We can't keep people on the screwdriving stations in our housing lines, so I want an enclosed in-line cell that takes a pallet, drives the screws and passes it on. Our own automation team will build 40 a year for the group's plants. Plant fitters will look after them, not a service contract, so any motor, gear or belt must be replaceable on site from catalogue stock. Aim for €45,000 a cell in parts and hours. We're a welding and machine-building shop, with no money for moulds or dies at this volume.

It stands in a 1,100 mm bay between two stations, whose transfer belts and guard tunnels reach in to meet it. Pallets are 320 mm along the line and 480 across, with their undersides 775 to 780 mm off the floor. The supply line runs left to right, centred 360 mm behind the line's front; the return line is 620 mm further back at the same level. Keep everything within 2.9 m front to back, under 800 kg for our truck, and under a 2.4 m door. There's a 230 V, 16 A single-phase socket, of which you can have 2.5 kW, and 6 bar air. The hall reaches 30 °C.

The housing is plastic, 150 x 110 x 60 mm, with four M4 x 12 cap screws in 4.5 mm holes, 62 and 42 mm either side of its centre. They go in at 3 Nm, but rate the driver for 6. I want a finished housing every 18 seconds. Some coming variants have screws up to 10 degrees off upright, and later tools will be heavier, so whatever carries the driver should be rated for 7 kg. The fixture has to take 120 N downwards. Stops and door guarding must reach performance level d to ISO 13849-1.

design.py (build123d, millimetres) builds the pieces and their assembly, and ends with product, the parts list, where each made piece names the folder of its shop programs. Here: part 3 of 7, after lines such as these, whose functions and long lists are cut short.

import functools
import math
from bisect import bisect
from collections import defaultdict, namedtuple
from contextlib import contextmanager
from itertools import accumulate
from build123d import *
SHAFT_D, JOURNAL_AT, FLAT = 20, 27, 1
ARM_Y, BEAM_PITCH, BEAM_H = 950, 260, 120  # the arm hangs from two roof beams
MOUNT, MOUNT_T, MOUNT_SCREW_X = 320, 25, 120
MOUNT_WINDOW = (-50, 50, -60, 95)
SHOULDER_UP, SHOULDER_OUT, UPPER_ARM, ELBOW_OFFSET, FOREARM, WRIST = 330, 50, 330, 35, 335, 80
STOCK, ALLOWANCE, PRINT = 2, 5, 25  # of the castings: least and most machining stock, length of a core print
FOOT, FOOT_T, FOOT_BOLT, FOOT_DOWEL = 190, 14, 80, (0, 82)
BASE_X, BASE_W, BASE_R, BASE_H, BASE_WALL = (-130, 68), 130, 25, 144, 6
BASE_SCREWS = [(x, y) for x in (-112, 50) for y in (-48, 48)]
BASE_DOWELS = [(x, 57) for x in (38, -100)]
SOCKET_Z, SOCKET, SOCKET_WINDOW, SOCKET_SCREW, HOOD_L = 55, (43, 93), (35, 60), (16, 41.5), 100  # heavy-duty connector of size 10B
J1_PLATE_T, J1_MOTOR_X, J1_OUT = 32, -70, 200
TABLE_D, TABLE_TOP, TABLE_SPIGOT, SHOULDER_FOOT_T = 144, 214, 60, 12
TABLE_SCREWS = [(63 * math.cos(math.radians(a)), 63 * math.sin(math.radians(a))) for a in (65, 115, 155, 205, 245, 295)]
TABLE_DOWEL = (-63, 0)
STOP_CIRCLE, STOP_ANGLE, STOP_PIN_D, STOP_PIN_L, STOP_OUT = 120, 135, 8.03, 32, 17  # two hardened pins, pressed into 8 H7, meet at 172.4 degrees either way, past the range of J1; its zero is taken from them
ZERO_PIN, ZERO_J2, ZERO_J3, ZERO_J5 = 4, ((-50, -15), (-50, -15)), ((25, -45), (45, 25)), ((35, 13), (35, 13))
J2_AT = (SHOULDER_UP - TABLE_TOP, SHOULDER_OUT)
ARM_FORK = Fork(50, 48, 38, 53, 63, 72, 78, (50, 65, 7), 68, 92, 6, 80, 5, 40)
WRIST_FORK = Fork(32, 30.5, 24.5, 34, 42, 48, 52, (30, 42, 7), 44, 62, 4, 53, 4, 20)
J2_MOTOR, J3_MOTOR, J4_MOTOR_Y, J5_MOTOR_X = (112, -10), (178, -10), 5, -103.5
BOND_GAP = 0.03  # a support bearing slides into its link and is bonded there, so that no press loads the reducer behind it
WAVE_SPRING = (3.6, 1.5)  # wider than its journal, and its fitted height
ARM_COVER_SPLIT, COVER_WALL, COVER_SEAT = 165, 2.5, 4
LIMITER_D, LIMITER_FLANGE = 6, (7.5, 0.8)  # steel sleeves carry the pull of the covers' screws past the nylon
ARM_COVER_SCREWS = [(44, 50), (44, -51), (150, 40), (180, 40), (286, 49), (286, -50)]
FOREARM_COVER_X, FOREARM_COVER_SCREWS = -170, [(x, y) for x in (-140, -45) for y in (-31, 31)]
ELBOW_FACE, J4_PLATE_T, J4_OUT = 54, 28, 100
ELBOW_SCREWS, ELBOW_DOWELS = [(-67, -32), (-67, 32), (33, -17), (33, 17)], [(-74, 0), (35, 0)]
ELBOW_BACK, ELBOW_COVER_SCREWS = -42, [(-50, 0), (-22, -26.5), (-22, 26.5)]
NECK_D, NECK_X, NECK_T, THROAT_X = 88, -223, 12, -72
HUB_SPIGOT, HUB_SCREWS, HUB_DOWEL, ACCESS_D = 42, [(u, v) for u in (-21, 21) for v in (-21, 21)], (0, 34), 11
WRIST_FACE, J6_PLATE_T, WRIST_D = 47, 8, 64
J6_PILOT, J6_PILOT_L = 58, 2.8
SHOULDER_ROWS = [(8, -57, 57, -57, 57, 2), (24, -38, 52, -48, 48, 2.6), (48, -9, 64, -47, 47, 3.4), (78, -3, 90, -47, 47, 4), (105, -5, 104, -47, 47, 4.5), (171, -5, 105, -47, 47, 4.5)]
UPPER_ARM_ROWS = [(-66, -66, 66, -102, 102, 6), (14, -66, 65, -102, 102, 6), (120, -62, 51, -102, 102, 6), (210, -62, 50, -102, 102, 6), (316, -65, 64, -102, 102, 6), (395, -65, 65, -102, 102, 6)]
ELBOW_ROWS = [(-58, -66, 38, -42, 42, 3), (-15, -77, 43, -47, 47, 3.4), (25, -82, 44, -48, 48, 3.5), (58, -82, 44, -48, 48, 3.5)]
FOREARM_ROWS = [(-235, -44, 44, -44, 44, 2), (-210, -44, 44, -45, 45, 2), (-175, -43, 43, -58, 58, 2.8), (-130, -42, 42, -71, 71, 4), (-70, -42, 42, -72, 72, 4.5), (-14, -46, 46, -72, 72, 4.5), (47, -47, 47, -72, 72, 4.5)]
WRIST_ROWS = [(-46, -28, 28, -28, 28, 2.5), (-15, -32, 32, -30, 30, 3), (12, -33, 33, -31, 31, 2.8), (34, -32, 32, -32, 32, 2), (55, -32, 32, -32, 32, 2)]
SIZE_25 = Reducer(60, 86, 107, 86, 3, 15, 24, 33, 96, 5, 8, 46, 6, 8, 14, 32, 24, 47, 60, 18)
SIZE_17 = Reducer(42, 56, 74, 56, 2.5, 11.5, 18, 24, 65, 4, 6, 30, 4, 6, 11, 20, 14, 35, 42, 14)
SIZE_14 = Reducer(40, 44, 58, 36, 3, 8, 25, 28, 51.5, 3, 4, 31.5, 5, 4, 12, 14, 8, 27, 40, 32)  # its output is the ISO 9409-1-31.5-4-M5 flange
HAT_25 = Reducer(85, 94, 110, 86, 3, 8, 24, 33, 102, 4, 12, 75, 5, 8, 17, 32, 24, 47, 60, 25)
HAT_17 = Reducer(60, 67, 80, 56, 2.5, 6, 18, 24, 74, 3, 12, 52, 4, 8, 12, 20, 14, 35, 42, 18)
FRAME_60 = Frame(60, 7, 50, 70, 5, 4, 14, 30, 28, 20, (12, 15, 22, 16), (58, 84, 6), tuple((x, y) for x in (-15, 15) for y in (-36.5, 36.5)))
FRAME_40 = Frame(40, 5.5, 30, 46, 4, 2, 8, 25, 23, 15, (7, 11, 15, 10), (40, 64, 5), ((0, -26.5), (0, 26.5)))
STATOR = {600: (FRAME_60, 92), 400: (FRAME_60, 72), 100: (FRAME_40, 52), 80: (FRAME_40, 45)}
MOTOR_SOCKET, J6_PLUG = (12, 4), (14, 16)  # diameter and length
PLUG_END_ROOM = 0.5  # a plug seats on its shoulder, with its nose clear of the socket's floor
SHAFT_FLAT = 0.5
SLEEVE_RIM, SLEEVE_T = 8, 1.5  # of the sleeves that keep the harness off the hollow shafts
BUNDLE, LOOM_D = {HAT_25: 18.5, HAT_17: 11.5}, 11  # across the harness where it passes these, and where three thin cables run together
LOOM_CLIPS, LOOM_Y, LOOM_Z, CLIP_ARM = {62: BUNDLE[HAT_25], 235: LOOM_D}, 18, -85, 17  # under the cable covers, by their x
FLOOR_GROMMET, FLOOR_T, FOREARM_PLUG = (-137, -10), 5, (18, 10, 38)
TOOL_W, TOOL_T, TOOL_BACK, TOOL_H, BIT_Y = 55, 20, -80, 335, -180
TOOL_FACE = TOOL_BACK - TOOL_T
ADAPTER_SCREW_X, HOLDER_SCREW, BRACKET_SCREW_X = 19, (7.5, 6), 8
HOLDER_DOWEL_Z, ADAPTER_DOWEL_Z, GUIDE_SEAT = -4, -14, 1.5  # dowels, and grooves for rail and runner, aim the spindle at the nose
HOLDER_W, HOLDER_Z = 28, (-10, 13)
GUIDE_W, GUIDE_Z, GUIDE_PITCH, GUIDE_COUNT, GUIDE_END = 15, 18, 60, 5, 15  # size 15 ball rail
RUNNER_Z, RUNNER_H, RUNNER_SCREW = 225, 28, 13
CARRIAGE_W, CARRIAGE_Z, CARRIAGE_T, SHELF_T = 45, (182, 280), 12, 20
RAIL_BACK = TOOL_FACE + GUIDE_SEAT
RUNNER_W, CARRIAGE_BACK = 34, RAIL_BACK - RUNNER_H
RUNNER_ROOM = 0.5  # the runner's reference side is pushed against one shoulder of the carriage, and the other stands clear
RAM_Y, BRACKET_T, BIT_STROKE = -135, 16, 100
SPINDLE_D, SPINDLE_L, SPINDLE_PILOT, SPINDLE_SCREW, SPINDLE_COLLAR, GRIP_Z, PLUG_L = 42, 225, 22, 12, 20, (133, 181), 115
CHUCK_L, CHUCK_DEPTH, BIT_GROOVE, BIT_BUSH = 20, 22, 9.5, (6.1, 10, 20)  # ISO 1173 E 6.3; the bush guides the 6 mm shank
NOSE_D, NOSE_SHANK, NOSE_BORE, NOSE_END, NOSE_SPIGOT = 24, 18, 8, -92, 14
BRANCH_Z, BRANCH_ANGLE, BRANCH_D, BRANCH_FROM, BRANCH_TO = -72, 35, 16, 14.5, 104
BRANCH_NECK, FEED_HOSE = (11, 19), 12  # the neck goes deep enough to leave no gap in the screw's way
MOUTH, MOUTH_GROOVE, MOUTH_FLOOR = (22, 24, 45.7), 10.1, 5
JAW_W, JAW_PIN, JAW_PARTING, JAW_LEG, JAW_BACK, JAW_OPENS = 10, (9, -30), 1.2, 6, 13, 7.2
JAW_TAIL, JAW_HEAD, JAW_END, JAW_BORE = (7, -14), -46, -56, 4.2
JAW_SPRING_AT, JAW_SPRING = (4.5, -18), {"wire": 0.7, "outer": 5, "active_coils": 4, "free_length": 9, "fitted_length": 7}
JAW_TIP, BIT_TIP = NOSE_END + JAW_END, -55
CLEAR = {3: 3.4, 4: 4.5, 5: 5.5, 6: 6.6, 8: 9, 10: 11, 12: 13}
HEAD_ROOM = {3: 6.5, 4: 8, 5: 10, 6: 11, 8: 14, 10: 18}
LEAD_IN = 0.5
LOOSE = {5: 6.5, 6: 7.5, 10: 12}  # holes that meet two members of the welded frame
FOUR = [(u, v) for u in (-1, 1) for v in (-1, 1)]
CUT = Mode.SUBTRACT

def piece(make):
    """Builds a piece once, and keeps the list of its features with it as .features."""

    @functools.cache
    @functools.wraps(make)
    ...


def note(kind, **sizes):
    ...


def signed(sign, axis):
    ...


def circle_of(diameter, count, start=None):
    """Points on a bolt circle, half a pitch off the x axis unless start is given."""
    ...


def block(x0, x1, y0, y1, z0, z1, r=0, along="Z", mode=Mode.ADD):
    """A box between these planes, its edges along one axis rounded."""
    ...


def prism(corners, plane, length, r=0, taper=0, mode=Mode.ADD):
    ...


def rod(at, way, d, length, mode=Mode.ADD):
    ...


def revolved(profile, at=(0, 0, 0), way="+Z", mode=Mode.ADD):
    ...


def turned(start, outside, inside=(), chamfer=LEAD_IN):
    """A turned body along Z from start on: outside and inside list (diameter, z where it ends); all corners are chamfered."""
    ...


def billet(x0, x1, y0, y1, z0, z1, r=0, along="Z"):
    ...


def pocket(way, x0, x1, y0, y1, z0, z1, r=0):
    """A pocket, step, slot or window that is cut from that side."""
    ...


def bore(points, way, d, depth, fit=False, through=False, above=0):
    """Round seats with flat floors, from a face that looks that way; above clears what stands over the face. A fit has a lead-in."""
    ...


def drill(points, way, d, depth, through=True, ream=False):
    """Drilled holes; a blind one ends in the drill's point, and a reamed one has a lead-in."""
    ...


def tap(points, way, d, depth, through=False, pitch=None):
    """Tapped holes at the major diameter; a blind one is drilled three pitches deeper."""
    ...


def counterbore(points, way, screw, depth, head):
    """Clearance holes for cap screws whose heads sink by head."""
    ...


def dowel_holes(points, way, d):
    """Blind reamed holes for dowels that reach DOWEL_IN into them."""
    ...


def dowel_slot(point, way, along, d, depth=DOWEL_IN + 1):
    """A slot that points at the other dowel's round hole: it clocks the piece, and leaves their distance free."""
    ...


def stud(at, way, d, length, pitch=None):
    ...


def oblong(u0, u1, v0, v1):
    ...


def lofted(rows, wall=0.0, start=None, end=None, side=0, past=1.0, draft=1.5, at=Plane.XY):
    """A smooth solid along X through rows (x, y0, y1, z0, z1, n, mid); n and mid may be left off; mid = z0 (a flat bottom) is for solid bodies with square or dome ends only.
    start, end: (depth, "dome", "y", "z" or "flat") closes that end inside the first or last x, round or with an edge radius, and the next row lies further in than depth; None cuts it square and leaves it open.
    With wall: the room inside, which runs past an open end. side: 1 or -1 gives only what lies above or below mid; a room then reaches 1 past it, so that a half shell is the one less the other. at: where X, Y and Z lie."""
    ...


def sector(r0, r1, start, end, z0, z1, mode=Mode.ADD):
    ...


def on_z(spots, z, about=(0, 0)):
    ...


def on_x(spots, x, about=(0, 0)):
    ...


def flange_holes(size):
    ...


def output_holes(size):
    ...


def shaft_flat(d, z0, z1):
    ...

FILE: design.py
@piece
def make_reducer(size, part):
    """Strain wave unit; its output face lies on z = 0 and its input points along -z."""
    r, spline, race, shaft = size.out_d / 2, size.spline_d / 2, 5 - size.out_t, size.shaft_d / 2
    floor = 2 - (size.seat if size is SIZE_14 else size.length)
    with BuildPart() as unit:
        if part == "case":  # circular spline and outer ring of the crossed roller bearing
            revolved([(r + 0.05, -size.nose), (size.nose_d / 2 - LEAD_IN, -size.nose), (size.nose_d / 2, -size.nose - LEAD_IN), (size.nose_d / 2, -size.flange), (size.flange_d / 2, -size.flange),
                      (size.flange_d / 2, -size.seat), (size.rear_d / 2, -size.seat), (size.rear_d / 2, LEAD_IN - size.length), (size.rear_d / 2 - LEAD_IN, -size.length), (shaft + 0.05, -size.length),
                      (shaft + 0.05, floor), (spline + 0.05, floor), (spline + 0.05, -size.out_t - 0.5), (r + 0.05, -size.out_t - 0.5), (r + 0.05, race - 4), (r + 2.05, race - 2), (r + 0.05, race)])
            drill(on_z(flange_holes(size), -size.flange), "+Z", CLEAR[size.screw], size.seat - size.flange)
        elif part == "output":  # inner ring and flexspline
            hole = size.bore / 2 + 0.5
            revolved([(hole, 0), (r - LEAD_IN, 0), (r, -LEAD_IN), (r, race), (r + 2, race - 2), (r, race - 4), (r, -size.out_t), (spline, -size.out_t),
                      (spline, floor + 0.5), (spline - 1, floor + 0.5), (spline - 1, -size.out_t), (hole, -size.out_t)])
            tap(on_z(output_holes(size), 0), "+Z", size.out_screw, size.out_t - 1, True)
            if size is SIZE_14:
                rod((0, 0, 0), "-Z", 20, 5, CUT)
                rod((size.out_circle / 2, 0, 0), "-Z", 5, 6, CUT)
        else:  # wave generator on its hollow shaft
            revolved([(size.bore / 2, -size.out_t - 0.1), (shaft, -size.out_t - 0.1), (shaft, floor + 6), (spline - 1.05, floor + 6), (spline - 1.05, floor + 0.1), (shaft, floor + 0.1), (shaft, -size.shaft), (size.bore / 2, -size.shaft)])
            if size is SIZE_14:
                block(-2, 2, size.bore / 2 - SHAFT_FLAT, size.bore / 2 + 0.5, -size.out_t - 0.1, -size.out_t - 8)
            else:
                shaft_flat(size.shaft_d, -size.shaft, -size.length - 1)
    return unit.part


def motor_holes(frame):
    return circle_of(frame.circle, frame.count, 45)


def keyed_spigot(place, play=0.0, mode=Mode.ADD):
    """The round nose of a motor's plug, with a flat that keys it, or its socket; it points along +z of place."""
    d, depth = MOTOR_SOCKET
    with BuildSketch(Plane(place)) as outline:
        Circle(d / 2 - play)
        with Locations((0, d / 2 - 1.5 - play)):
            Rectangle(d, 3, align=(Align.CENTER, Align.MIN), mode=CUT)
    extrude(outline.sketch, depth - PLUG_END_ROOM * bool(play), mode=mode)


def side_socket(z):
    """The motor of J6 has its socket sunk in its side, on the axis of J5, so that it slides into the wrist."""
    face = (0, 3 - FRAME_40.size / 2, z)
    rod(face, "-Y", J6_PLUG[0] + 1, 3, CUT)
    keyed_spigot(at("+Y", face), mode=CUT)


@piece
def make_stator(watts):
    """A servo motor's case; its mounting face lies on z = 0 and the shaft points along +z."""
    frame, length = STATOR[watts]
    half = frame.size / 2
    with BuildPart() as stator:
        block(-half, half, -half, half, -frame.flange_t, 0, 6)
        rod((0, 0, 0), "+Z", frame.pilot, 2.5)
        rod((0, 0, 0), "-Z", frame.size - 2, length)
        revolved([(0, 2.5), (frame.shaft_d / 2 + 0.03, 2.5), (frame.shaft_d / 2 + 0.03, -9.9), (half / 2 + 0.5, -9.9), (half / 2 + 0.5, 7.9 - length), (frame.shaft_d / 2 + 0.03, 7.9 - length), (frame.shaft_d / 2 + 0.03, -length), (0, -length)], mode=CUT)
        drill(on_z(motor_holes(frame), 0), "+Z", frame.screw + 0.4, frame.flange_t)
        if watts == 80:
            side_socket(-WRIST_FACE)
    return stator.part


@piece
def make_rotor(watts):
    frame, length = STATOR[watts]
    r, drum, tail = frame.shaft_d / 2, frame.size / 4, -length - frame.brake - 5
    with BuildPart() as rotor:
        revolved([(0, frame.shaft), (r - LEAD_IN, frame.shaft), (r, frame.shaft - LEAD_IN), (r, -10), (drum, -10), (drum, 8 - length), (r, 8 - length), (r, tail), (0, tail)])
        shaft_flat(frame.shaft_d, frame.shaft - 16, frame.shaft)
    return rotor.part


@piece
def make_brake(watts):
    frame, length = STATOR[watts]
    r, hole = frame.size / 2 - 1, frame.shaft_d / 2 + 0.5
    with BuildPart() as brake:
        revolved([(hole, 0), (r, 0), (r, -frame.brake), (hole, -frame.brake), (hole, -15), (r - 4, -15), (r - 4, -11), (hole, -11)])
        if watts == 80:
            side_socket(length - WRIST_FACE)
    return brake.part


@piece
def make_encoder(watts):
    frame = STATOR[watts][0]
    r = frame.size / 2 - 1
    with BuildPart() as encoder:
        revolved([(r - 3, 0), (r, 0), (r, 2 - frame.encoder), (r - 2, -frame.encoder), (0, -frame.encoder), (0, -7), (r - 3, -7)])
        if watts != 80:
            keyed_spigot(Pos(0, 0, -frame.encoder), mode=CUT)
    return encoder.part


@piece
def make_motor_plug(watts):
    """Its socket's face lies on z = 0. The cable leaves along +x, or at J6 along -z."""
    back, front, width, height = STATOR[watts][0].plug
    with BuildPart() as plug:
        if watts == 80:
            rod((0, 0, 0), "-Z", *J6_PLUG)
        else:
            block(-back, front, -width / 2, width / 2, -height, 0, 4)
        keyed_spigot(Location(), 0.02)
    return plug.part


@piece
def make_forearm_plug():
    """Parts the cables of J5 and J6 on the axis of J4, so that its belt slips over them. Its clip sits on the motor, whose axis is z."""
    (d, start, end), r, reach = FOREARM_PLUG, FRAME_40.size / 2 - 1, J4_MOTOR_Y + ELBOW_OFFSET
    with BuildPart() as plug:
        sector(r, r + 1.5, 70, 290, start + 4, end - 8)
        block(-reach, -r - 0.5, -3, 3, start + 4, end - 8)
        rod((-reach, 0, start), "+Z", d, end - start)
    return plug.part


@piece
def make_loom_clip(d):
    """P-clip round a loom that runs along x; its foot lies on z = 0, with the screw at the origin."""
    rise = -LOOM_Z - ARM_FORK.rim
    with BuildPart() as clip:
        block(-6, 6, -6, CLIP_ARM, -2, 0)
        block(-6, 6, CLIP_ARM - 2, CLIP_ARM + 2, -rise, 0)
        rod((-6, CLIP_ARM, -rise), "+X", d + 4, 12)
        rod((-6, CLIP_ARM, -rise), "+X", d, 12, CUT)
        drill([(0, 0, 0)], "+Z", CLEAR[4], 2)
    return clip.part


def outside_d(pulley):
    return round(pulley.teeth * pulley.pitch / math.pi - 0.24 * pulley.pitch, 1)


@piece
def make_pulley(pulley):
    """HTD timing pulley about its middle; a set screw comes in along +y."""
    r = outside_d(pulley) / 2
    with BuildPart() as wheel:
        with BuildSketch() as teeth:
            Circle(r)
            with PolarLocations(r - 0.1 * pulley.pitch, pulley.teeth):
                Circle(0.3 * pulley.pitch, mode=CUT)
            Circle(pulley.bore / 2, mode=CUT)
        extrude(teeth.sketch, pulley.width / 2, both=True)
        for side in (-1, 1) if pulley.flange else ():
            rim, face = r + pulley.pitch / 2, side * pulley.width / 2
            revolved([(pulley.bore / 2, face), (rim, face), (rim, face - side * pulley.flange), (pulley.bore / 2, face - side * pulley.flange)])
        tap([(0, r, 0)], "+Y", pulley.screw, r - pulley.bore / 2 + SHAFT_FLAT, True)
    return wheel.part


@piece
def make_ring(bore_d, outside, width, inner):
    """One ring of a sealed ball bearing, on z = 0."""
    split, a, b = bore_d / 2 + 0.16 * (outside - bore_d), bore_d / 2, outside / 2
    race = [(split, 0), (split, width / 2 - 1.5), (split + 1.5, width / 2), (split, width / 2 + 1.5), (split, width)]
    with BuildPart() as ring:
        edge, corner = (a, 0.3) if inner else (b, -0.3)
        revolved([(edge, 0.3), (edge + corner, 0), *[(r + 0.04 * (not inner), z) for r, z in race], (edge + corner, width), (edge, width - 0.3)])
    return ring.part


@piece
def make_socket(hood):
    """Panel socket of the arm's harness and the hood that latches on it; the wall's face lies on z = 0, and y points up the base.
    Its inserts unclip inward with their strain relief, and pass through the belt of J1."""
    (w, h), (a, b), seat = SOCKET, SOCKET_WINDOW, 28
    with BuildPart() as socket:
        if hood:
            drafted(-w / 2, w / 2, -b / 2 - 6, b / 2 + 6, seat, HOOD_L - 20, 6, draft=4)
            rod((0, 0, seat), "+Z", 28, HOOD_L - seat)
        else:
            block(-w / 2, w / 2, -h / 2, h / 2, 0, 4, 4)
            block(-w / 2, w / 2, -b / 2 - 6, b / 2 + 6, 0, seat, 6)
            block(0.3 - a / 2, a / 2 - 0.3, 0.3 - b / 2, b / 2 - 0.3, -14, 0, 4)
            drill([(u * SOCKET_SCREW[0], v * SOCKET_SCREW[1], 4) for u, v in FOUR], "+Z", CLEAR[4], 4)
    return socket.part


# ================================================================ arm: castings but for the forearm and the upper arm's end
def rough(casting):
    """Starts a piece from its casting: the outer body less the core."""
    outer, core = casting()
    add(outer)
    add(core, mode=CUT)


def face_off(way, x0, x1, y0, y1, z0, z1):
    """Faces a casting's flange or rim: all that lies in the box is cut away."""
    note("face", way=way, **block(x0, x1, y0, y1, z0, z1, mode=CUT))


def boss(at, way, d, length, mode=Mode.ADD):
    """A round boss that narrows by 2 degrees of draft."""
    revolved([(0, 0), (d / 2 + 0.035 * length, 0), (d / 2, length), (0, length)], at, way, mode)


def drafted(x0, x1, y0, y1, z0, z1, r, mode=Mode.ADD, draft=1.5):
    """A rounded block that has these sizes at z0 and narrows toward z1."""
    with BuildSketch(Plane.XY.offset(z0)) as outline:
        with Locations(((x0 + x1) / 2, (y0 + y1) / 2)):
            RectangleRounded(x1 - x0, y1 - y0, r)
    extrude(outline.sketch, abs(z1 - z0), dir=(0, 0, math.copysign(1, z1 - z0)), taper=draft, mode=mode)


def end_draft(x, sign, reach):
    """Leans both halves of an end that looks along X away from the parting; it lies at x where it is reach high."""
    ridge, far = x + sign * 0.025 * reach, x + sign * 20
    prism([(x, -reach), (ridge, 0), (x, reach), (far, reach), (far, -reach)], Plane.XZ.offset(-100), 200, mode=CUT)


@functools.cache
def base_casting():
    x0, x1, w, lean = *BASE_X, BASE_W / 2, 3.5
    with BuildPart() as outer:
        drafted(-FOOT / 2, FOOT / 2, -FOOT / 2, FOOT / 2, -STOCK, FOOT_T, 14, draft=2)
        drafted(x0 - lean, x1 + lean, -w - lean, w + lean, -STOCK, BASE_H + STOCK, BASE_R + lean, draft=1.4)
        drafted(x0 - 12, x0 + 12, -27, 27, -STOCK, SOCKET_Z + SOCKET[1] / 2 + 5, 5)
    with BuildPart() as core:
        drafted(x0 - lean + BASE_WALL, x1 + lean - BASE_WALL, BASE_WALL - w - lean, w + lean - BASE_WALL, -PRINT, BASE_H - 16, BASE_R, draft=1.2)
        block(x0 + 10, x1 - 10, 10 - w, w - 10, BASE_H - 20, BASE_H + PRINT, 45)
    return outer.part, core.part


SOCKET_X = BASE_X[0] - 8
SOCKET_SCREWS = [(u * SOCKET_SCREW[0], SOCKET_Z + v * SOCKET_SCREW[1]) for u, v in FOUR]


@piece
def make_base():
    with BuildPart() as base:
        rough(base_casting)
        face_off("-Z", BASE_X[0] - 14, FOOT / 2 + ALLOWANCE, -FOOT / 2 - 1, FOOT / 2 + 1, -ALLOWANCE, 0)
        drill([(u * FOOT_BOLT, v * FOOT_BOLT, 0) for u, v in FOUR], "-Z", CLEAR[10], FOOT_T)
        drill([(FOOT_DOWEL[0], -FOOT_DOWEL[1], 0)], "-Z", 8, FOOT_T, ream=True)
        dowel_slot((*FOOT_DOWEL, 0), "-Z", "Y", 8, FOOT_T + 1)
        face_off("+Z", BASE_X[0] - 2, BASE_X[1] + 2, -BASE_W / 2 - 2, BASE_W / 2 + 2, BASE_H, BASE_H + STOCK)
        tap(on_z(BASE_SCREWS, BASE_H), "+Z", 6, 16, True)
        dowel_holes(on_z(BASE_DOWELS, BASE_H), "+Z", 6)
        face_off("-X", SOCKET_X - 5, SOCKET_X, -29, 29, -1, SOCKET_Z + SOCKET[1] / 2 + 7)
        a, b = (size / 2 for size in SOCKET_WINDOW)
        pocket("-X", SOCKET_X, SOCKET_X + 14, -a, a, SOCKET_Z - b, SOCKET_Z + b, 4.2)
        tap(on_x(SOCKET_SCREWS, SOCKET_X), "-X", 4, 14, True)
    return base.part


def pivot_pads(fork, at):
    for side in (-1, 1):
        boss((*at, 0), signed(side, "Z"), fork.pad, fork.face + STOCK)


def pivot_core(fork, at):
    """Shapes a core round a pivot: it leaves metal behind both pads, and opens through the bearing's side."""
    for side in (-1, 1):
        rod((*at, side * (fork.inner - STOCK)), signed(side, "Z"), fork.pad - 2, 20, CUT)
    rod((*at, 0), "-Z", fork.bearing[1] - 6 - 2 * STOCK, fork.face + PRINT)


def pivot(fork, size, at, zero):
    """Machines an inner link: the seat of the reducer's output on +z, and on -z that of the support bearing and the hole for the zero pin."""
    (_, outside, width), clear = fork.bearing, size.out_circle + 2 * size.out_screw
    for side in (-1, 1):
        bore([(*at, side * fork.face)], signed(side, "Z"), fork.pad + 4, 0, above=ALLOWANCE)
    bore([(*at, fork.face)], "+Z", size.out_d, fork.face - fork.out, fit=True)
    drill(on_z(output_holes(size), fork.out, at), "+Z", CLEAR[size.out_screw], fork.out - fork.inner + STOCK)
    bore([(*at, -fork.face)], "-Z", outside + BOND_GAP, width, fit=True)
    bore([(*at, width - fork.face)], "-Z", clear + 1, fork.face - width, through=True)
    bore([(*at, 0)], "-Z", clear, fork.inner)
    drill(on_z(zero[:1], -fork.face, at), "-Z", ZERO_PIN, fork.face - fork.inner + 3, through=fork is ARM_FORK, ream=True)


@functools.cache
def shoulder_casting():
    rim = TABLE_D / 2
    with BuildPart() as outer:
        rod((-ALLOWANCE, 0, 0), "+X", TABLE_D, SHOULDER_FOOT_T + 2 * ALLOWANCE)
        end_draft(-STOCK, -1, rim + 1)
        end_draft(SHOULDER_FOOT_T + STOCK, 1, rim + 1)
        add(lofted(SHOULDER_ROWS, end=(55, "z")))
        pivot_pads(ARM_FORK, J2_AT)
    with BuildPart() as core:
        add(lofted(SHOULDER_ROWS, 6, end=(55, "z")))
        block(-10, 16, -rim, rim, -rim, rim, mode=CUT)
        rod((-PRINT, 0, 0), "+X", 44, PRINT + 19)
        pivot_core(ARM_FORK, J2_AT)
    return outer.part, core.part


@piece
def make_shoulder():
    """x rises from the turntable, y points forward, z lies along J2."""
    rim = TABLE_D / 2
    with BuildPart() as shoulder:
        rough(shoulder_casting)
        face_off("-X", -ALLOWANCE, 0, -rim - 1, rim + 1, -rim - 1, rim + 1)
        bore([(0, 0, 0)], "-X", TABLE_SPIGOT, 3, fit=True)
        drill(on_x(TABLE_SCREWS, 0), "-X", CLEAR[6], SHOULDER_FOOT_T + 2)
        drill([(0, *TABLE_DOWEL)], "-X", 6, SHOULDER_FOOT_T + 2, ream=True)
        revolved([(57, SHOULDER_FOOT_T), (rim + 1, SHOULDER_FOOT_T), (rim + 1, SHOULDER_FOOT_T + 8), (57, SHOULDER_FOOT_T + 8)], way="+X", mode=CUT)
        note("back face", way="-X", at=(SHOULDER_FOOT_T, 0, 0), inner=57, outer=rim, width=8)
        pivot(ARM_FORK, SIZE_25, J2_AT, ZERO_J2)
    return shoulder.part


def cheeks(fork, size, at, zero):
    """Machines a fork: the seat of the reducer on +z, and on -z that of the trunnion and the hole for the zero pin."""
    for side, pad, hole in ((1, size.flange_d, size.nose_d), (-1, fork.flange, fork.pilot)):
        bore([(*at, side * fork.seat)], signed(side, "Z"), pad + 2, 0, above=fork.rim - fork.seat + 1)
        bore([(*at, side * fork.seat)], signed(side, "Z"), hole, fork.seat - fork.gap, fit=True, through=True)
    tap(on_z(flange_holes(size), fork.seat, at), "+Z", size.screw, fork.seat - fork.gap, True)
    tap(on_z(circle_of(fork.circle, 4), -fork.seat, at), "-Z", fork.screw, fork.seat - fork.gap, True)
    drill(on_z(zero[1:], -fork.seat, at), "-Z", ZERO_PIN, fork.seat - fork.gap)


def cheek_core(fork, size, at):
    """Shapes a core round a fork's pivot: it leaves the two pads standing, and passes through their bores."""
    for side, pad, hole in ((1, size.flange_d, size.nose_d), (-1, fork.flange, fork.pilot)):
        rod((*at, side * fork.gap), signed(side, "Z"), pad, fork.seat - fork.gap + STOCK, CUT)
        rod((*at, side * (fork.gap - 1)), signed(side, "Z"), hole - 2 * STOCK, fork.seat - fork.gap + STOCK + 2)


@functools.cache
def upper_arm_skin(wall=0):
    return lofted(UPPER_ARM_ROWS, wall, start=(66, "z"), end=(65, "z"))


BAY = (J2_MOTOR[0] - 33, J3_MOTOR[0] + 33, J2_MOTOR[1] - 31.5, J2_MOTOR[1] + 31.5)  # the motors stand 6 apart, so each has all of its slots to tighten its belt
ARM_PIVOTS = [(0, 0), (UPPER_ARM, 0)]
CLIP_SCREWS = [(x, LOOM_Y - CLIP_ARM) for x in LOOM_CLIPS]


@functools.cache
def upper_arm_casting():
    """Two cheeks, each a tray under its covers, and between them the bridge that holds the motors of J2 and J3."""
    fork, (x0, x1, y0, y1), wall, far = ARM_FORK, BAY, 6, 110
    with BuildPart() as core:
        add(upper_arm_skin(5))
        block(-far, UPPER_ARM + far, -far, far, -fork.gap - wall, fork.gap + wall, mode=CUT)
        block(x0, x1, y0 - 11, y1 + 11, fork.gap, fork.seat + STOCK, mode=CUT)
        for x, y in ARM_COVER_SCREWS:
            rod((x, y, -far), "+Z", 13, 2 * far, CUT)
        for x, y in CLIP_SCREWS:
            rod((x, y, 0), "-Z", 13, far, CUT)
        for at in ARM_PIVOTS:
            cheek_core(fork, SIZE_25, at)
        block(*BAY, -fork.rim, fork.rim, 5)
        prism([(x0, y1), (x0, y0), (x0 + 14, y0 - 13), (x1 - 14, y0 - 13), (x1, y0), (x1, y1)], Plane.XY.offset(4 - fork.gap), 2 * fork.gap - 8, 5)
        for side in (-1, 1):
            block(-far, UPPER_ARM + far, -far, far, side * (fork.rim + STOCK), side * far)
        prism([(-far, -far), (x0 + 59, -far), (x0 - wall, y0 - 3), (x0 - wall, y1 + wall), (x1 + wall, y1 + wall), (x1 + wall, y0 - 3), (x1 - 59, -far), (UPPER_ARM + far, -far), (UPPER_ARM + far, far), (-far, far)],
              Plane.XY.offset(-fork.gap), 2 * fork.gap, 10)
    return upper_arm_skin(), core.part


@piece
def make_upper_arm():
    """x runs from J2 to J3, y points forward; the belts lie on +z and the cables on -z."""
    fork = ARM_FORK
    with BuildPart() as arm:
        rough(upper_arm_casting)
        for side in (-1, 1):
            face_off(signed(side, "Z"), -68, UPPER_ARM + 68, -68, 68, side * fork.rim, side * (fork.rim + ALLOWANCE))
            tap(on_z(ARM_COVER_SCREWS, side * fork.rim), signed(side, "Z"), 4, 10)
        for at, zero in zip(ARM_PIVOTS, (ZERO_J2, ZERO_J3)):
            cheeks(fork, SIZE_25, at, zero)
        tap(on_z(CLIP_SCREWS, -fork.rim), "-Z", 4, 9)
        pocket("+Z", BAY[0] - 5, BAY[1] + 5, BAY[2] - 11.5, BAY[3] + 11.5, fork.seat, fork.rim + 1, 6.5)
        for at in (J2_MOTOR, J3_MOTOR):
            tap(on_z(FRAME_60.slots, fork.seat, at), "+Z", 4, 9)
    return arm.part


def cover(skin, room, x0, x1, rim, side, screws):
    """The part of a link's skin beyond its rim, hollowed, with a sunk boss for each screw."""
    with BuildPart() as hollow:
        add(room)
        for x, y in screws:
            rod((x, y, 0), signed(side, "Z"), 12, 110, CUT)
    add(skin)
    block(x0, x1, -80, 80, side * rim, side * 110, mode=Mode.INTERSECT)
    add(hollow.part, mode=CUT)
    drill(on_z(screws, side * rim), signed(-side, "Z"), LIMITER_D, COVER_SEAT)
    drill(on_z(screws, side * (rim + COVER_SEAT - LIMITER_FLANGE[1])), signed(-side, "Z"), HEAD_ROOM[4], 40)


def arm_cover_screws(upper):
    return [(x, y) for x, y in ARM_COVER_SCREWS if (x > ARM_COVER_SPLIT) == upper]


@piece
def make_arm_cover(side, upper):
    """Each side's cover is in two lengths that fit the printer"""
    ends = (ARM_COVER_SPLIT + 0.3, UPPER_ARM + 80) if upper else (-80, ARM_COVER_SPLIT - 0.3)
    with BuildPart() as shell:
        cover(upper_arm_skin(), upper_arm_skin(COVER_WALL), *ends, ARM_FORK.rim, side, arm_cover_screws(upper))
    return shell.part


J4_AT = (-ELBOW_OFFSET, 0)


@functools.cache
def elbow_skin(wall=0):
    return lofted(ELBOW_ROWS, wall, start=(30, "dome"))

@functools.cache
def elbow_casting():
    """Open at both ends: the drive of J4 goes in at the front, and its motor comes out at the back."""
    hatch = [(26, 14), (21, 21), (12, 30), (-4, 30), (-12, 21), (-41, 21)]
    with BuildPart() as outer:
        add(elbow_skin())
        end_draft(ELBOW_FACE + STOCK, 1, 50)
        end_draft(ELBOW_BACK - STOCK, -1, 40)
        pivot_pads(ARM_FORK, (0, 0))
    with BuildPart() as core:
        add(elbow_skin(5))
        block(ELBOW_BACK - 20, ELBOW_BACK + 9, -90, 50, -50, 50, mode=CUT)
        prism(hatch + [(y, -z) for y, z in hatch[::-1]], Plane.YZ.offset(ELBOW_BACK - PRINT), PRINT + 12, 2.5)
        block(ELBOW_FACE - 13, ELBOW_FACE + 10, -90, 50, -50, 50, mode=CUT)
        prism([(27, -34), (27, 34), (-46, 34), (-68, 12), (-68, -12), (-46, -34)], Plane.YZ.offset(ELBOW_FACE - 16), 16 + PRINT, 2.5)
        pivot_core(ARM_FORK, (0, 0))
    return outer.part, core.part


@piece
def make_elbow():
    """About J3; x lies along the forearm, whose axis passes on -y."""
    with BuildPart() as elbow:
        rough(elbow_casting)
        face_off("+X", ELBOW_FACE, ELBOW_FACE + ALLOWANCE, -84, 46, -50, 50)
        tap(on_x(ELBOW_SCREWS, ELBOW_FACE), "+X", 5, 13, True)
        dowel_holes(on_x(ELBOW_DOWELS, ELBOW_FACE), "+X", 5)
        face_off("-X", ELBOW_BACK - ALLOWANCE, ELBOW_BACK, -64, 36, -41, 41)
        tap(on_x(ELBOW_COVER_SCREWS, ELBOW_BACK), "-X", 4, 9, True)
        pivot(ARM_FORK, SIZE_25, (0, 0), ZERO_J3)
    return elbow.part


@piece
def make_elbow_cover():
    with BuildPart() as hollow:
        add(elbow_skin(COVER_WALL))
        for spot in on_x(ELBOW_COVER_SCREWS, 0):
            rod(spot, "-X", 12, 70, CUT)
    with BuildPart() as shell:
        add(elbow_skin())
        block(-70, ELBOW_BACK, -80, 80, -60, 60, mode=Mode.INTERSECT)
        add(hollow.part, mode=CUT)
        drill(on_x(ELBOW_COVER_SCREWS, ELBOW_BACK), "+X", LIMITER_D, COVER_SEAT)
        drill(on_x(ELBOW_COVER_SCREWS, ELBOW_BACK - COVER_SEAT + LIMITER_FLANGE[1]), "+X", HEAD_ROOM[4], 20)
    return shell.part


@functools.cache
def forearm_skin(wall=0):
    return lofted(FOREARM_ROWS, wall, end=(47, "z"))


@functools.cache
def forearm_casting():
    """A round neck that widens into two cheeks; the motor of J5 lies across it behind the throat."""
    fork, far, floor_end = WRIST_FORK, 90, -148
    with BuildPart() as outer:
        add(forearm_skin())
        end_draft(NECK_X - STOCK, -1, 46)
    with BuildPart() as core:
        add(forearm_skin(4.5))
        block(-250, NECK_X + NECK_T + STOCK, -far, far, -far, far, mode=CUT)
        rod((NECK_X - PRINT, 0, 0), "+X", HUB_SPIGOT - 2 * STOCK, 2 * PRINT)
        block(THROAT_X - FLOOR_T, far, -far, far, -fork.gap, fork.gap, mode=CUT)
        for side in (-1, 1):
            block(floor_end, far, -far, far, side * fork.gap, side * (fork.gap + FLOOR_T), mode=CUT)
            for x, y in FOREARM_COVER_SCREWS:
                rod((x, y, side * fork.gap), signed(side, "Z"), 13, far, CUT)
        block(J5_MOTOR_X - 21, J5_MOTOR_X + 21, -32, 32, fork.gap, fork.seat + STOCK, mode=CUT)
        cheek_core(fork, SIZE_17, (0, 0))
        block(J5_MOTOR_X - 22, J5_MOTOR_X + 22, -21.5, 21.5, -fork.rim, fork.rim, 4)
        for side in (-1, 1):
            block(FOREARM_COVER_X - 1, far, -far, far, side * (fork.rim + STOCK), side * far)
        block(THROAT_X, far + 10, -far, far, -fork.gap, fork.gap, 4, "Y")
    return outer.part, core.part


@piece
def make_forearm():
    """About J5; x lies along J4. The belt lies on +z and the cables on -z."""
    fork = WRIST_FORK
    with BuildPart() as forearm:
        rough(forearm_casting)
        for side in (-1, 1):
            pocket(signed(side, "Z"), FOREARM_COVER_X - 1, 60, -58, 58, side * fork.rim, side * (fork.rim + 14), 10.5)
            tap(on_z(FOREARM_COVER_SCREWS, side * fork.rim), signed(side, "Z"), 4, 9)
        cheeks(fork, SIZE_17, (0, 0), ZERO_J5)
        pocket("+Z", J5_MOTOR_X - 25, J5_MOTOR_X + 25, -33.5, 33.5, fork.seat, fork.rim + 1, 5.5)
        tap(on_z(FRAME_40.slots, fork.seat, (J5_MOTOR_X, 0)), "+Z", 4, fork.seat - fork.gap, True)
        face_off("-X", NECK_X - ALLOWANCE, NECK_X, -46, 46, -46, 46)
        bore([(NECK_X, 0, 0)], "-X", HUB_SPIGOT, NECK_T + STOCK, fit=True, through=True)
        drill(on_x(HUB_SCREWS, NECK_X), "-X", CLEAR[6], NECK_T + STOCK)
        dowel_holes([(NECK_X, *HUB_DOWEL)], "-X", 5)
        rod((NECK_X + NECK_T, 0, 0), "+X", 71, 5, CUT)
        note("inner back face", way="-X", at=(NECK_X + NECK_T, 0, 0), d=71, width=5)
        drill(on_x(HUB_SCREWS, THROAT_X), "+X", ACCESS_D, FLOOR_T)  # the neck's screws and their driver go in through these
        drill([(*FLOOR_GROMMET, -fork.gap - FLOOR_T)], "-Z", HAT_17.bore + 2, FLOOR_T)
    return forearm.part


@piece
def make_forearm_cover():
    with BuildPart() as shell:
        cover(forearm_skin(), forearm_skin(COVER_WALL), FOREARM_COVER_X, 60, WRIST_FORK.rim, 1, FOREARM_COVER_SCREWS)
    return shell.part


@functools.cache
def wrist_casting():
    with BuildPart() as outer:
        add(lofted(WRIST_ROWS, start=(18, "dome")))
        end_draft(WRIST_FACE + J6_PILOT_L + STOCK, 1, 34)
        pivot_pads(WRIST_FORK, (0, 0))
    with BuildPart() as core:
        revolved([(0, -37), (18, -37), (21, -34), (21, WRIST_FACE + PRINT), (0, WRIST_FACE + PRINT)], way="+X")
        rod((0, 0, 0), "-Z", 34, WRIST_FORK.face + PRINT)
    return outer.part, core.part


@piece
def make_wrist():
    """About J5; x lies along J6."""
    half, rim = FRAME_40.size / 2 + 1.5, WRIST_FACE + J6_PILOT_L
    with BuildPart() as wrist:
        rough(wrist_casting)
        face_off("+X", rim, rim + ALLOWANCE, -34, 34, -34, 34)
        pocket("+X", WRIST_FACE - 10, rim, -half, half, -half, half, 5.5)
        bore([(rim, 0, 0)], "+X", J6_PILOT, J6_PILOT_L, fit=True)
        tap(on_x(flange_holes(SIZE_14), WRIST_FACE), "+X", 3, 9)
        pivot(WRIST_FORK, SIZE_17, (0, 0), ZERO_J5)
    return wrist.part


# ================================================================ arm: plates and turned pieces
@piece
def make_mount_plate():
    """Its underside, on z = 0, is the arm's seat; the window airs the base, and the motor and belt of J1 are changed through it."""
    with BuildPart() as plate:
        billet(-MOUNT / 2, MOUNT / 2, -MOUNT / 2, MOUNT / 2, 0, MOUNT_T, 10)
        drill([(u * MOUNT_SCREW_X, v * BEAM_PITCH / 2, 0) for u, v in FOUR], "-Z", LOOSE[10], MOUNT_T)
        pocket("-Z", *MOUNT_WINDOW, 0, MOUNT_T, 20)
        tap([(u * FOOT_BOLT, v * FOOT_BOLT, 0) for u, v in FOUR], "-Z", 10, MOUNT_T, True)
        drill([(v * FOOT_DOWEL[1], FOOT_DOWEL[0], 0) for v in (-1, 1)], "-Z", 8, MOUNT_T, ream=True)
        drill([(0, v * BEAM_PITCH / 2, MOUNT_T) for v in (-1, 1)], "+Z", 8, MOUNT_T, ream=True)
    return plate.part


STOP_PINS = circle_of(STOP_CIRCLE, 2, STOP_ANGLE)  # in the plate and in the turntable


@piece
def make_j1_plate():
    """Closes the base; carries the reducer above and the motor below, with the belt in a pocket between."""
    size, t = HAT_25, J1_PLATE_T
    with BuildPart() as plate:
        billet(*BASE_X, -BASE_W / 2, BASE_W / 2, 0, t, BASE_R)
        bore([(0, 0, t)], "+Z", size.rear_d, t, fit=True, through=True)
        tap(on_z(flange_holes(size), t), "+Z", size.screw, 11)
        counterbore(on_z(BASE_SCREWS, t), "+Z", 6, t, 7)
        drill([(*STOP_PINS[0], t)], "+Z", 8, STOP_PIN_L - STOP_OUT + 1, through=False, ream=True)
        dowel_holes(on_z(BASE_DOWELS[:1], 0), "-Z", 6)
        dowel_slot((*BASE_DOWELS[1], 0), "-Z", "X", 6)
        pocket("-Z", J1_MOTOR_X - 32, 0, -31, 31, 0, t - 7, 28)
        tap(on_z(FRAME_60.slots, 0, (J1_MOTOR_X, 0)), "-Z", 4, 12)
    return plate.part


TABLE_SEAT, TABLE_FLOOR = 8.5, -2  # of the output screws' heads, and of the recess in which the reducer lies and the stop pins pass


@piece
def make_turntable():
    """z counts from the reducer's output face."""
    size, top = HAT_25, TABLE_TOP - J1_OUT
    with BuildPart() as table:
        turned(2 - size.seat, [(TABLE_D, top), (TABLE_SPIGOT - 0.04, top + 2.5)],
               [(STOP_CIRCLE + 16, TABLE_FLOOR), (size.out_d, 0), (size.bore + SLEEVE_RIM, SLEEVE_T), (size.bore + 2, 10), (40, top + 2.5)])
        counterbore(on_z(output_holes(size), top), "+Z", size.out_screw, top, top - TABLE_SEAT)
        tap(on_z(TABLE_SCREWS, top), "+Z", 6, top - TABLE_FLOOR, True)
        dowel_holes([(*TABLE_DOWEL, top)], "+Z", 6)
        drill([(*STOP_PINS[1], TABLE_FLOOR)], "-Z", 8, top - TABLE_FLOOR, ream=True)
    return table.part


@piece
def make_sleeve(size):
    """Turns with a reducer's output, on whose face z = 0 its rim is trapped, and stands clear inside the fast hollow shaft. That of J4 lines the hub's bore too."""
    steps = [(size.bore - 0.8, 0), (size.bore + SLEEVE_RIM - 0.1, SLEEVE_T)] + ([(size.bore + 1.8, 8)] if size is HAT_17 else [])
    with BuildPart() as sleeve:
        turned(-size.shaft - 2, steps, [(max(size.bore - 4, BUNDLE[size]), steps[-1][1])], chamfer=0.3)
    return sleeve.part


@piece
def make_trunnion(fork):
    """The hollow pin of a fork's cable side; z counts inward from its flange's seat. The bearing slides on it, against a wave spring."""
    (journal, _, width), face = fork.bearing, fork.seat - fork.face
    end = face + width - 0.5
    with BuildPart() as trunnion:
        turned(-fork.flange_t, [(fork.flange, 0), (fork.pilot - 0.04, fork.seat - fork.gap), (journal + 5, face - WAVE_SPRING[1]), (journal - 0.02, end)], [(fork.bore, end)])
        drill(on_z(circle_of(fork.circle, 4), -fork.flange_t), "-Z", CLEAR[fork.screw], fork.flange_t)
        tap(on_z(circle_of(fork.circle, 2, 0), -fork.flange_t), "-Z", fork.screw, fork.flange_t, True)  # for the screws that draw it out
    return trunnion.part


@piece
def make_motor_plate(frame):
    """The motor lies on z = 0; the slots let it slide along x to tension the belt."""
    w, l, t = frame.plate
    with BuildPart() as plate:
        billet(-w / 2, w / 2, -l / 2, l / 2, 0, t, 4)
        bore([(0, 0, t)], "+Z", frame.pilot + 0.05, t, through=True)
        tap(on_z(motor_holes(frame), t), "+Z", frame.screw, t, True)
        for x, y in frame.slots:
            pocket("+Z", x - 4, x + 4, y - 2.25, y + 2.25, 0, t, 2.25)
    return plate.part


@piece
def make_j4_plate():
    """Closes the elbow, on z = 0; x and y are the elbow's y and z."""
    size, t = HAT_17, J4_PLATE_T
    with BuildPart() as plate:
        billet(-80, 43, -46, 46, 0, t, 28)
        bore([(*J4_AT, t)], "+Z", size.rear_d, t, fit=True, through=True)
        tap(on_z(flange_holes(size), t, J4_AT), "+Z", size.screw, 9)
        counterbore(on_z(ELBOW_SCREWS, t), "+Z", 5, t, 6)
        dowel_holes(on_z(ELBOW_DOWELS[:1], 0), "-Z", 5)
        dowel_slot((*ELBOW_DOWELS[1], 0), "-Z", "X", 5)
        drill([(J4_AT[0], 46, t - 4)], "+Y", 2, 1, through=False)  # faces the hub's mark when J4 stands at zero
        pocket("-Z", J4_AT[0], J4_MOTOR_Y + 20, -21, 21, 0, t - 5.5, 17)
        tap(on_z(FRAME_40.slots, 0, (J4_MOTOR_Y, 0)), "-Z", 4, 11)
    return plate.part


HUB_FACE = FOREARM + NECK_X - J4_OUT


@piece
def make_j4_hub():
    """z counts forward from the reducer's output face."""
    size, end = HAT_17, HUB_FACE + 6
    with BuildPart() as hub:
        turned(2 - size.seat, [(NECK_D, HUB_FACE), (HUB_SPIGOT - 0.04, end)], [(size.flange_d + 2, -1.5), (size.out_d, 0), (size.bore + SLEEVE_RIM, SLEEVE_T), (size.bore + 2, 6), (30, end)])
        counterbore(on_z(output_holes(size), HUB_FACE), "+Z", size.out_screw, HUB_FACE, HUB_FACE - 6)
        tap(on_z(HUB_SCREWS, HUB_FACE), "+Z", 6, HUB_FACE + 1.5, True)
        dowel_holes([(*HUB_DOWEL, HUB_FACE)], "+Z", 5)
        drill([(0, NECK_D / 2, 6 - size.seat)], "+Y", 2, 1, through=False)
    return hub.part


@piece
def make_j6_plate():
    """Between the motor of J6, on z = 0, and its reducer."""
    size, t = SIZE_14, J6_PLATE_T
    with BuildPart() as plate:
        turned(0, [(J6_PILOT - 0.04, J6_PILOT_L + 0.2), (WRIST_D - 1, t)], [(FRAME_40.pilot + 0.05, t - 3.5), (size.rear_d, t)])
        drill(on_z(flange_holes(size), t), "+Z", CLEAR[3], t)
        tap(on_z(motor_holes(FRAME_40), t), "+Z", 4, t, True)
    return plate.part


# ================================================================ screwdriving tool
RAIL_HOLES = [GUIDE_Z + GUIDE_END + k * GUIDE_PITCH for k in range(GUIDE_COUNT)]
RUNNER_HOLES = [(u * RUNNER_SCREW, RUNNER_Z + v * RUNNER_SCREW) for u, v in FOUR]
SPINDLE_HOLES = [(u * SPINDLE_SCREW, BIT_Y - u * SPINDLE_SCREW) for u in (-1, 1)]
TOOL_DOWEL = (0, SIZE_14.out_circle / 2)
BRACKET_SCREWS = [(u * BRACKET_SCREW_X, TOOL_BACK - TOOL_T / 2) for u in (-1, 1)]
HOLDER_DOWELS = [(u * HOLDER_SCREW[0], TOOL_FACE, HOLDER_DOWEL_Z) for u in (-1, 1)]
ADAPTER_DOWELS = [(u * HOLDER_SCREW[0], TOOL_BACK, ADAPTER_DOWEL_Z) for u in (-1, 1)]


@piece
def make_adapter():
    with BuildPart() as adapter:
        billet(-TOOL_W / 2, TOOL_W / 2, TOOL_BACK, 24, -TOOL_T, 0, 1)
        counterbore(on_z(output_holes(SIZE_14), -TOOL_T), "-Z", 5, TOOL_T, 6)
        drill([(0, 0, 0)], "+Z", 12, TOOL_T, ream=True)
        drill([(*TOOL_DOWEL, 0)], "+Z", 5, 11.6, through=False, ream=True)
        tap([(u * ADAPTER_SCREW_X, TOOL_BACK, -TOOL_T / 2) for u in (-1, 1)], "-Y", 6, 14)
        dowel_holes(ADAPTER_DOWELS[:1], "-Y", 5)
        dowel_slot(ADAPTER_DOWELS[1], "-Y", "X", 5)
    return adapter.part


@piece
def make_spigot():
    """Centres the adapter in the flange's 20 H7 bore."""
    with BuildPart() as spigot:
        turned(-12, [(12.03, 0), (19.96, 4)])
    return spigot.part


@piece
def make_slide_plate():
    neck = TOOL_H - 42
    with BuildPart() as plate:
        billet(-TOOL_W / 2, TOOL_W / 2, TOOL_FACE, TOOL_BACK, -TOOL_T, TOOL_H, 1, "Y")
        for side in (-1, 1):
            pocket("+Y", side * 15, side * (TOOL_W / 2 + 20), TOOL_FACE, TOOL_BACK, neck, TOOL_H + 20, 6.5)
        pocket("-Y", -GUIDE_W / 2 - 0.025, GUIDE_W / 2 + 0.025, TOOL_FACE, RAIL_BACK, GUIDE_Z - 3.5, RAIL_HOLES[-1] + GUIDE_END + 3.5, 3.2)
        tap([(0, RAIL_BACK, z) for z in RAIL_HOLES], "-Y", 4, 10)
        dowel_holes(HOLDER_DOWELS, "-Y", 5)
        dowel_holes(ADAPTER_DOWELS, "+Y", 5)
        counterbore([(u * ADAPTER_SCREW_X, TOOL_FACE, -TOOL_T / 2) for u in (-1, 1)], "-Y", 6, TOOL_T, 7)
        counterbore([(u * HOLDER_SCREW[0], TOOL_BACK, HOLDER_SCREW[1]) for u in (-1, 1)], "+Y", 5, TOOL_T, 6)
        tap(on_z(BRACKET_SCREWS, TOOL_H), "+Z", 5, 12)
    return plate.part


@piece
def make_nose_holder():
    with BuildPart() as holder:
        billet(-HOLDER_W / 2 + 0.5, HOLDER_W / 2 - 0.5, BIT_Y - 18, TOOL_FACE, *HOLDER_Z, 1)
        drill([(0, BIT_Y, HOLDER_Z[1])], "+Z", NOSE_SHANK, HOLDER_Z[1] - HOLDER_Z[0], ream=True)
        tap([(u * HOLDER_SCREW[0], TOOL_FACE, HOLDER_SCREW[1]) for u in (-1, 1)], "+Y", 5, 13)
        dowel_holes(HOLDER_DOWELS[:1], "+Y", 5)
        dowel_slot(HOLDER_DOWELS[1], "+Y", "X", 5)
        tap([(0, BIT_Y - 18, sum(HOLDER_Z) / 2)], "-Y", 5, 18 - NOSE_SHANK / 2 + 1, True)
    return holder.part


@piece
def make_carriage():
    half, front, (low, top) = CARRIAGE_W / 2, BIT_Y - 24, CARRIAGE_Z
    with BuildPart() as carriage:
        billet(-half, half, front, CARRIAGE_BACK + GUIDE_SEAT, low, top, 1, "X")
        pocket("+Y", -RUNNER_W / 2, RUNNER_W / 2 + RUNNER_ROOM, CARRIAGE_BACK, CARRIAGE_BACK + GUIDE_SEAT, low - 12, top + 12)
        pocket("+X", -half, half, front - 20, CARRIAGE_BACK - CARRIAGE_T, low - 20, top - SHELF_T, 8.5)
        drill([(x, CARRIAGE_BACK, z) for x, z in RUNNER_HOLES], "+Y", CLEAR[4], CARRIAGE_T)
        bore([(x, CARRIAGE_BACK - CARRIAGE_T, z) for x, z in RUNNER_HOLES], "-Y", HEAD_ROOM[4], 4.5)
        drill([(0, BIT_Y, top)], "+Z", SPINDLE_PILOT, SHELF_T, ream=True)
        drill(on_z(SPINDLE_HOLES, top), "+Z", CLEAR[4], SHELF_T)
        tap([(0, RAM_Y, top)], "+Z", 6, 14)
    return carriage.part


@piece
def make_ram_bracket():
    top = TOOL_H + BRACKET_T
    with BuildPart() as bracket:
        billet(-15, 15, RAM_Y - 16, TOOL_BACK, TOOL_H, top, 3)
        counterbore(on_z(BRACKET_SCREWS, top), "+Z", 5, BRACKET_T, 5.5)
        tap([(0, RAM_Y, top)], "+Z", 16, BRACKET_T, True, 1.5)
    return bracket.part


@piece
def make_ram(rod_end):
    """ISO 6432 cylinder of 16 bore, about its axis, z from the flange."""
    seat = TOOL_H + BRACKET_T
    piston = seat + 12 + BIT_STROKE
    with BuildPart() as ram:
        if rod_end:
            revolved([(0, CARRIAGE_Z[1]), (5, CARRIAGE_Z[1]), (5, CARRIAGE_Z[1] + 3), (2.97, CARRIAGE_Z[1] + 3), (2.97, piston), (7.96, piston), (7.96, piston + 10), (0, piston + 10)])
            stud((0, 0, CARRIAGE_Z[1]), "-Z", 6, 12)
        else:
            revolved([(0, seat), (10, seat), (10, seat + 14), (8.7, seat + 14), (8.7, piston + 6), (10, piston + 6), (10, piston + 20), (0, piston + 20)])
            stud((0, 0, seat), "-Z", 16, BRACKET_T, 1.5)
            revolved([(0, TOOL_H), (3, TOOL_H), (3, seat + 12), (8, seat + 12), (8, piston + 10), (0, piston + 10)], mode=CUT)
    return ram.part


@piece
def make_guide(runner):
    """Size 15 ball rail and its runner; the rail's back lies on y = 0, z from the flange."""
    def section(play):
        half = [(GUIDE_W / 2, 0), (GUIDE_W / 2, -7), (GUIDE_W / 2 - 2, -9), (GUIDE_W / 2, -11), (GUIDE_W / 2, -GUIDE_W)]
        half = [(x + play, y - play * (y == -GUIDE_W)) for x, y in half]
        return half + [(-x, y) for x, y in half[::-1]]

    with BuildPart() as guide:
        if runner:
            block(-RUNNER_W / 2, RUNNER_W / 2, -RUNNER_H, -4.3, RUNNER_Z - 30, RUNNER_Z + 30)
            prism(section(0.04), Plane.XY.offset(RUNNER_Z - 30), 60, mode=CUT)
            tap([(x, -RUNNER_H, z) for x, z in RUNNER_HOLES], "-Y", 4, 6.5, True)
        else:
            prism(section(0), Plane.XY.offset(GUIDE_Z), RAIL_HOLES[-1] + GUIDE_END - GUIDE_Z)
            counterbore([(0, -GUIDE_W, z) for z in RAIL_HOLES], "-Y", 4, GUIDE_W, 5.3)
    return guide.part


@piece
def make_spindle(part):
    """Transducer screwdriver; its mounting face lies on z = 0."""
    r, (low, high), tip = SPINDLE_D / 2, GRIP_Z, -SHELF_T - CHUCK_L
    top = SPINDLE_L
    with BuildPart() as spindle:
        if part == "body":
            revolved([(6.05, -SHELF_T), (SPINDLE_PILOT / 2 - 0.02, -SHELF_T), (SPINDLE_PILOT / 2 - 0.02, 0), (r - 1, 0), (r - 1, SPINDLE_COLLAR), (r, SPINDLE_COLLAR), (r, low - 8), (r - 4, low), (r - 4, high), (r, high + 3),
                      (r, top - 4), (r - 3, top), (0, top), (0, 150.1), (11, 150.1), (11, 29.9), (6.05, 29.9)])
            tap([(x, y - BIT_Y, 0) for x, y in SPINDLE_HOLES], "-Z", 4, 11, True)
        elif part == "shaft":
            revolved([(0, tip), (6, tip), (6, 30), (10.5, 30), (10.5, 150), (0, 150)])
            prism(circle_of(7.33, 6, 0), Plane.XY.offset(tip), CHUCK_DEPTH, mode=CUT)  # 6.35 hexagon chuck, ISO 1173
            tap([(0, -6, tip + CHUCK_DEPTH - BIT_GROOVE)], "-Y", 4, 3, True)
        elif part == "collar":
            revolved([(r - 1, 0), (r + 3, 0), (r + 3, SPINDLE_COLLAR - 6), (r + 1, SPINDLE_COLLAR), (r - 1, SPINDLE_COLLAR)])
        elif part == "grip":
            revolved([(r - 4, low), (r - 1, low), (r - 2, (low + high) / 2), (r - 1, high), (r - 4, high)])
        else:
            revolved([(0, top), (r - 3, top), (r - 4, top + 30), (13, top + 62), (8, top + 72), (6, top + PLUG_L), (0, top + PLUG_L)])
    return spindle.part


BIT_TOP = CARRIAGE_Z[1] - SHELF_T - CHUCK_L + CHUCK_DEPTH


@piece
def make_bit():
    """A 3 mm key on a neck that passes the jaws; the chuck's set screw stands in its groove. The controller stops at the 3 Nm of an M4 screw."""
    groove = BIT_TOP - BIT_GROOVE
    with BuildPart() as bit:
        prism(circle_of(3.46, 6, 0), Plane.XY.offset(BIT_TIP), 5)
        revolved([(0, BIT_TIP + 4), (1.5, BIT_TIP + 4), (2, BIT_TIP + 5), (2, BIT_TIP + 22), (3, BIT_TIP + 30), (3, BIT_TOP - 30), (0, BIT_TOP - 30)])
        prism(circle_of(7.33, 6, 0), Plane.XY.offset(BIT_TOP - 30), 30)
        revolved(oblong(2.4, 4, groove - 2.1, groove + 2.1), mode=CUT)
    return bit.part


@piece
def make_bit_bush():
    hole, d, length = BIT_BUSH
    with BuildPart() as bush:
        turned(0, [(d + 0.04, length)], [(hole, length)])
    return bush.part


BRANCH_WAY = Vector(-math.sin(math.radians(BRANCH_ANGLE)), 0, math.cos(math.radians(BRANCH_ANGLE)))
BRANCH_SEAT = Vector(0, 0, BRANCH_Z) + BRANCH_WAY * BRANCH_FROM


@piece
def make_nose():
    """About the bit, z from the flange. The screw comes in by the slanted passage."""
    with BuildPart() as nose:
        turned(NOSE_END - 8, [(NOSE_SPIGOT + 0.05, NOSE_END), (NOSE_D, HOLDER_Z[0]), (NOSE_SHANK - 0.04, HOLDER_Z[1])], [(NOSE_BORE, HOLDER_Z[1] - BIT_BUSH[2]), (BIT_BUSH[1], HOLDER_Z[1])])
        pocket("-Y", -NOSE_D, NOSE_D, -NOSE_SHANK / 2, FLAT - NOSE_SHANK / 2, sum(HOLDER_Z) / 2 - 5, sum(HOLDER_Z) / 2 + 5)
        bore([BRANCH_SEAT], BRANCH_WAY, BRANCH_NECK[0], 0, above=BRANCH_NECK[1])
        bore([BRANCH_SEAT], BRANCH_WAY, NOSE_BORE, BRANCH_FROM)
    return nose.part


@piece
def make_branch():
    length = BRANCH_TO - BRANCH_FROM
    with BuildPart() as branch:
        turned(0, [(BRANCH_NECK[0] - 0.1, BRANCH_NECK[1]), (BRANCH_D, length)], [(NOSE_BORE, length - 15), (FEED_HOSE - 0.5, length)])  # the socket squeezes the hose
    return branch.part


@piece
def make_mouthpiece():
    """Its top lies on z = 0. Each jaw swings in a groove, and shuts on the pad at the groove's end."""
    (w, deep, length), half = MOUTH, MOUTH_GROOVE / 2
    with BuildPart() as mouth:
        billet(-w / 2, w / 2, -deep / 2, deep / 2, -length, 0, 4)
        drill([(0, 0, 0)], "+Z", NOSE_BORE, length)
        bore([(0, 0, 0)], "+Z", NOSE_SPIGOT, 8.5, fit=True)
        for side in (-1, 1):
            way = signed(side, "Y")
            pocket(way, -half, half, side * JAW_LEG, side * deep / 2, -length - 4, JAW_TAIL[1] + 3, 2.7)
            pocket(way, -half, half, side * MOUTH_FLOOR, side * JAW_LEG, JAW_PIN[1] - 8, JAW_TAIL[1] + 3, 2.7)
            bore([(0, side * MOUTH_FLOOR, JAW_SPRING_AT[1])], way, JAW_SPRING["outer"] + 0.5, MOUTH_FLOOR - JAW_SPRING_AT[0])
        drill([(w / 2, side * JAW_PIN[0], JAW_PIN[1]) for side in (-1, 1)], "+X", 3, w, ream=True)
    return mouth.part


JAW_BLANK = -5  # the cone and the bore are cut in solid metal, which reaches to here, and then opened to the parting
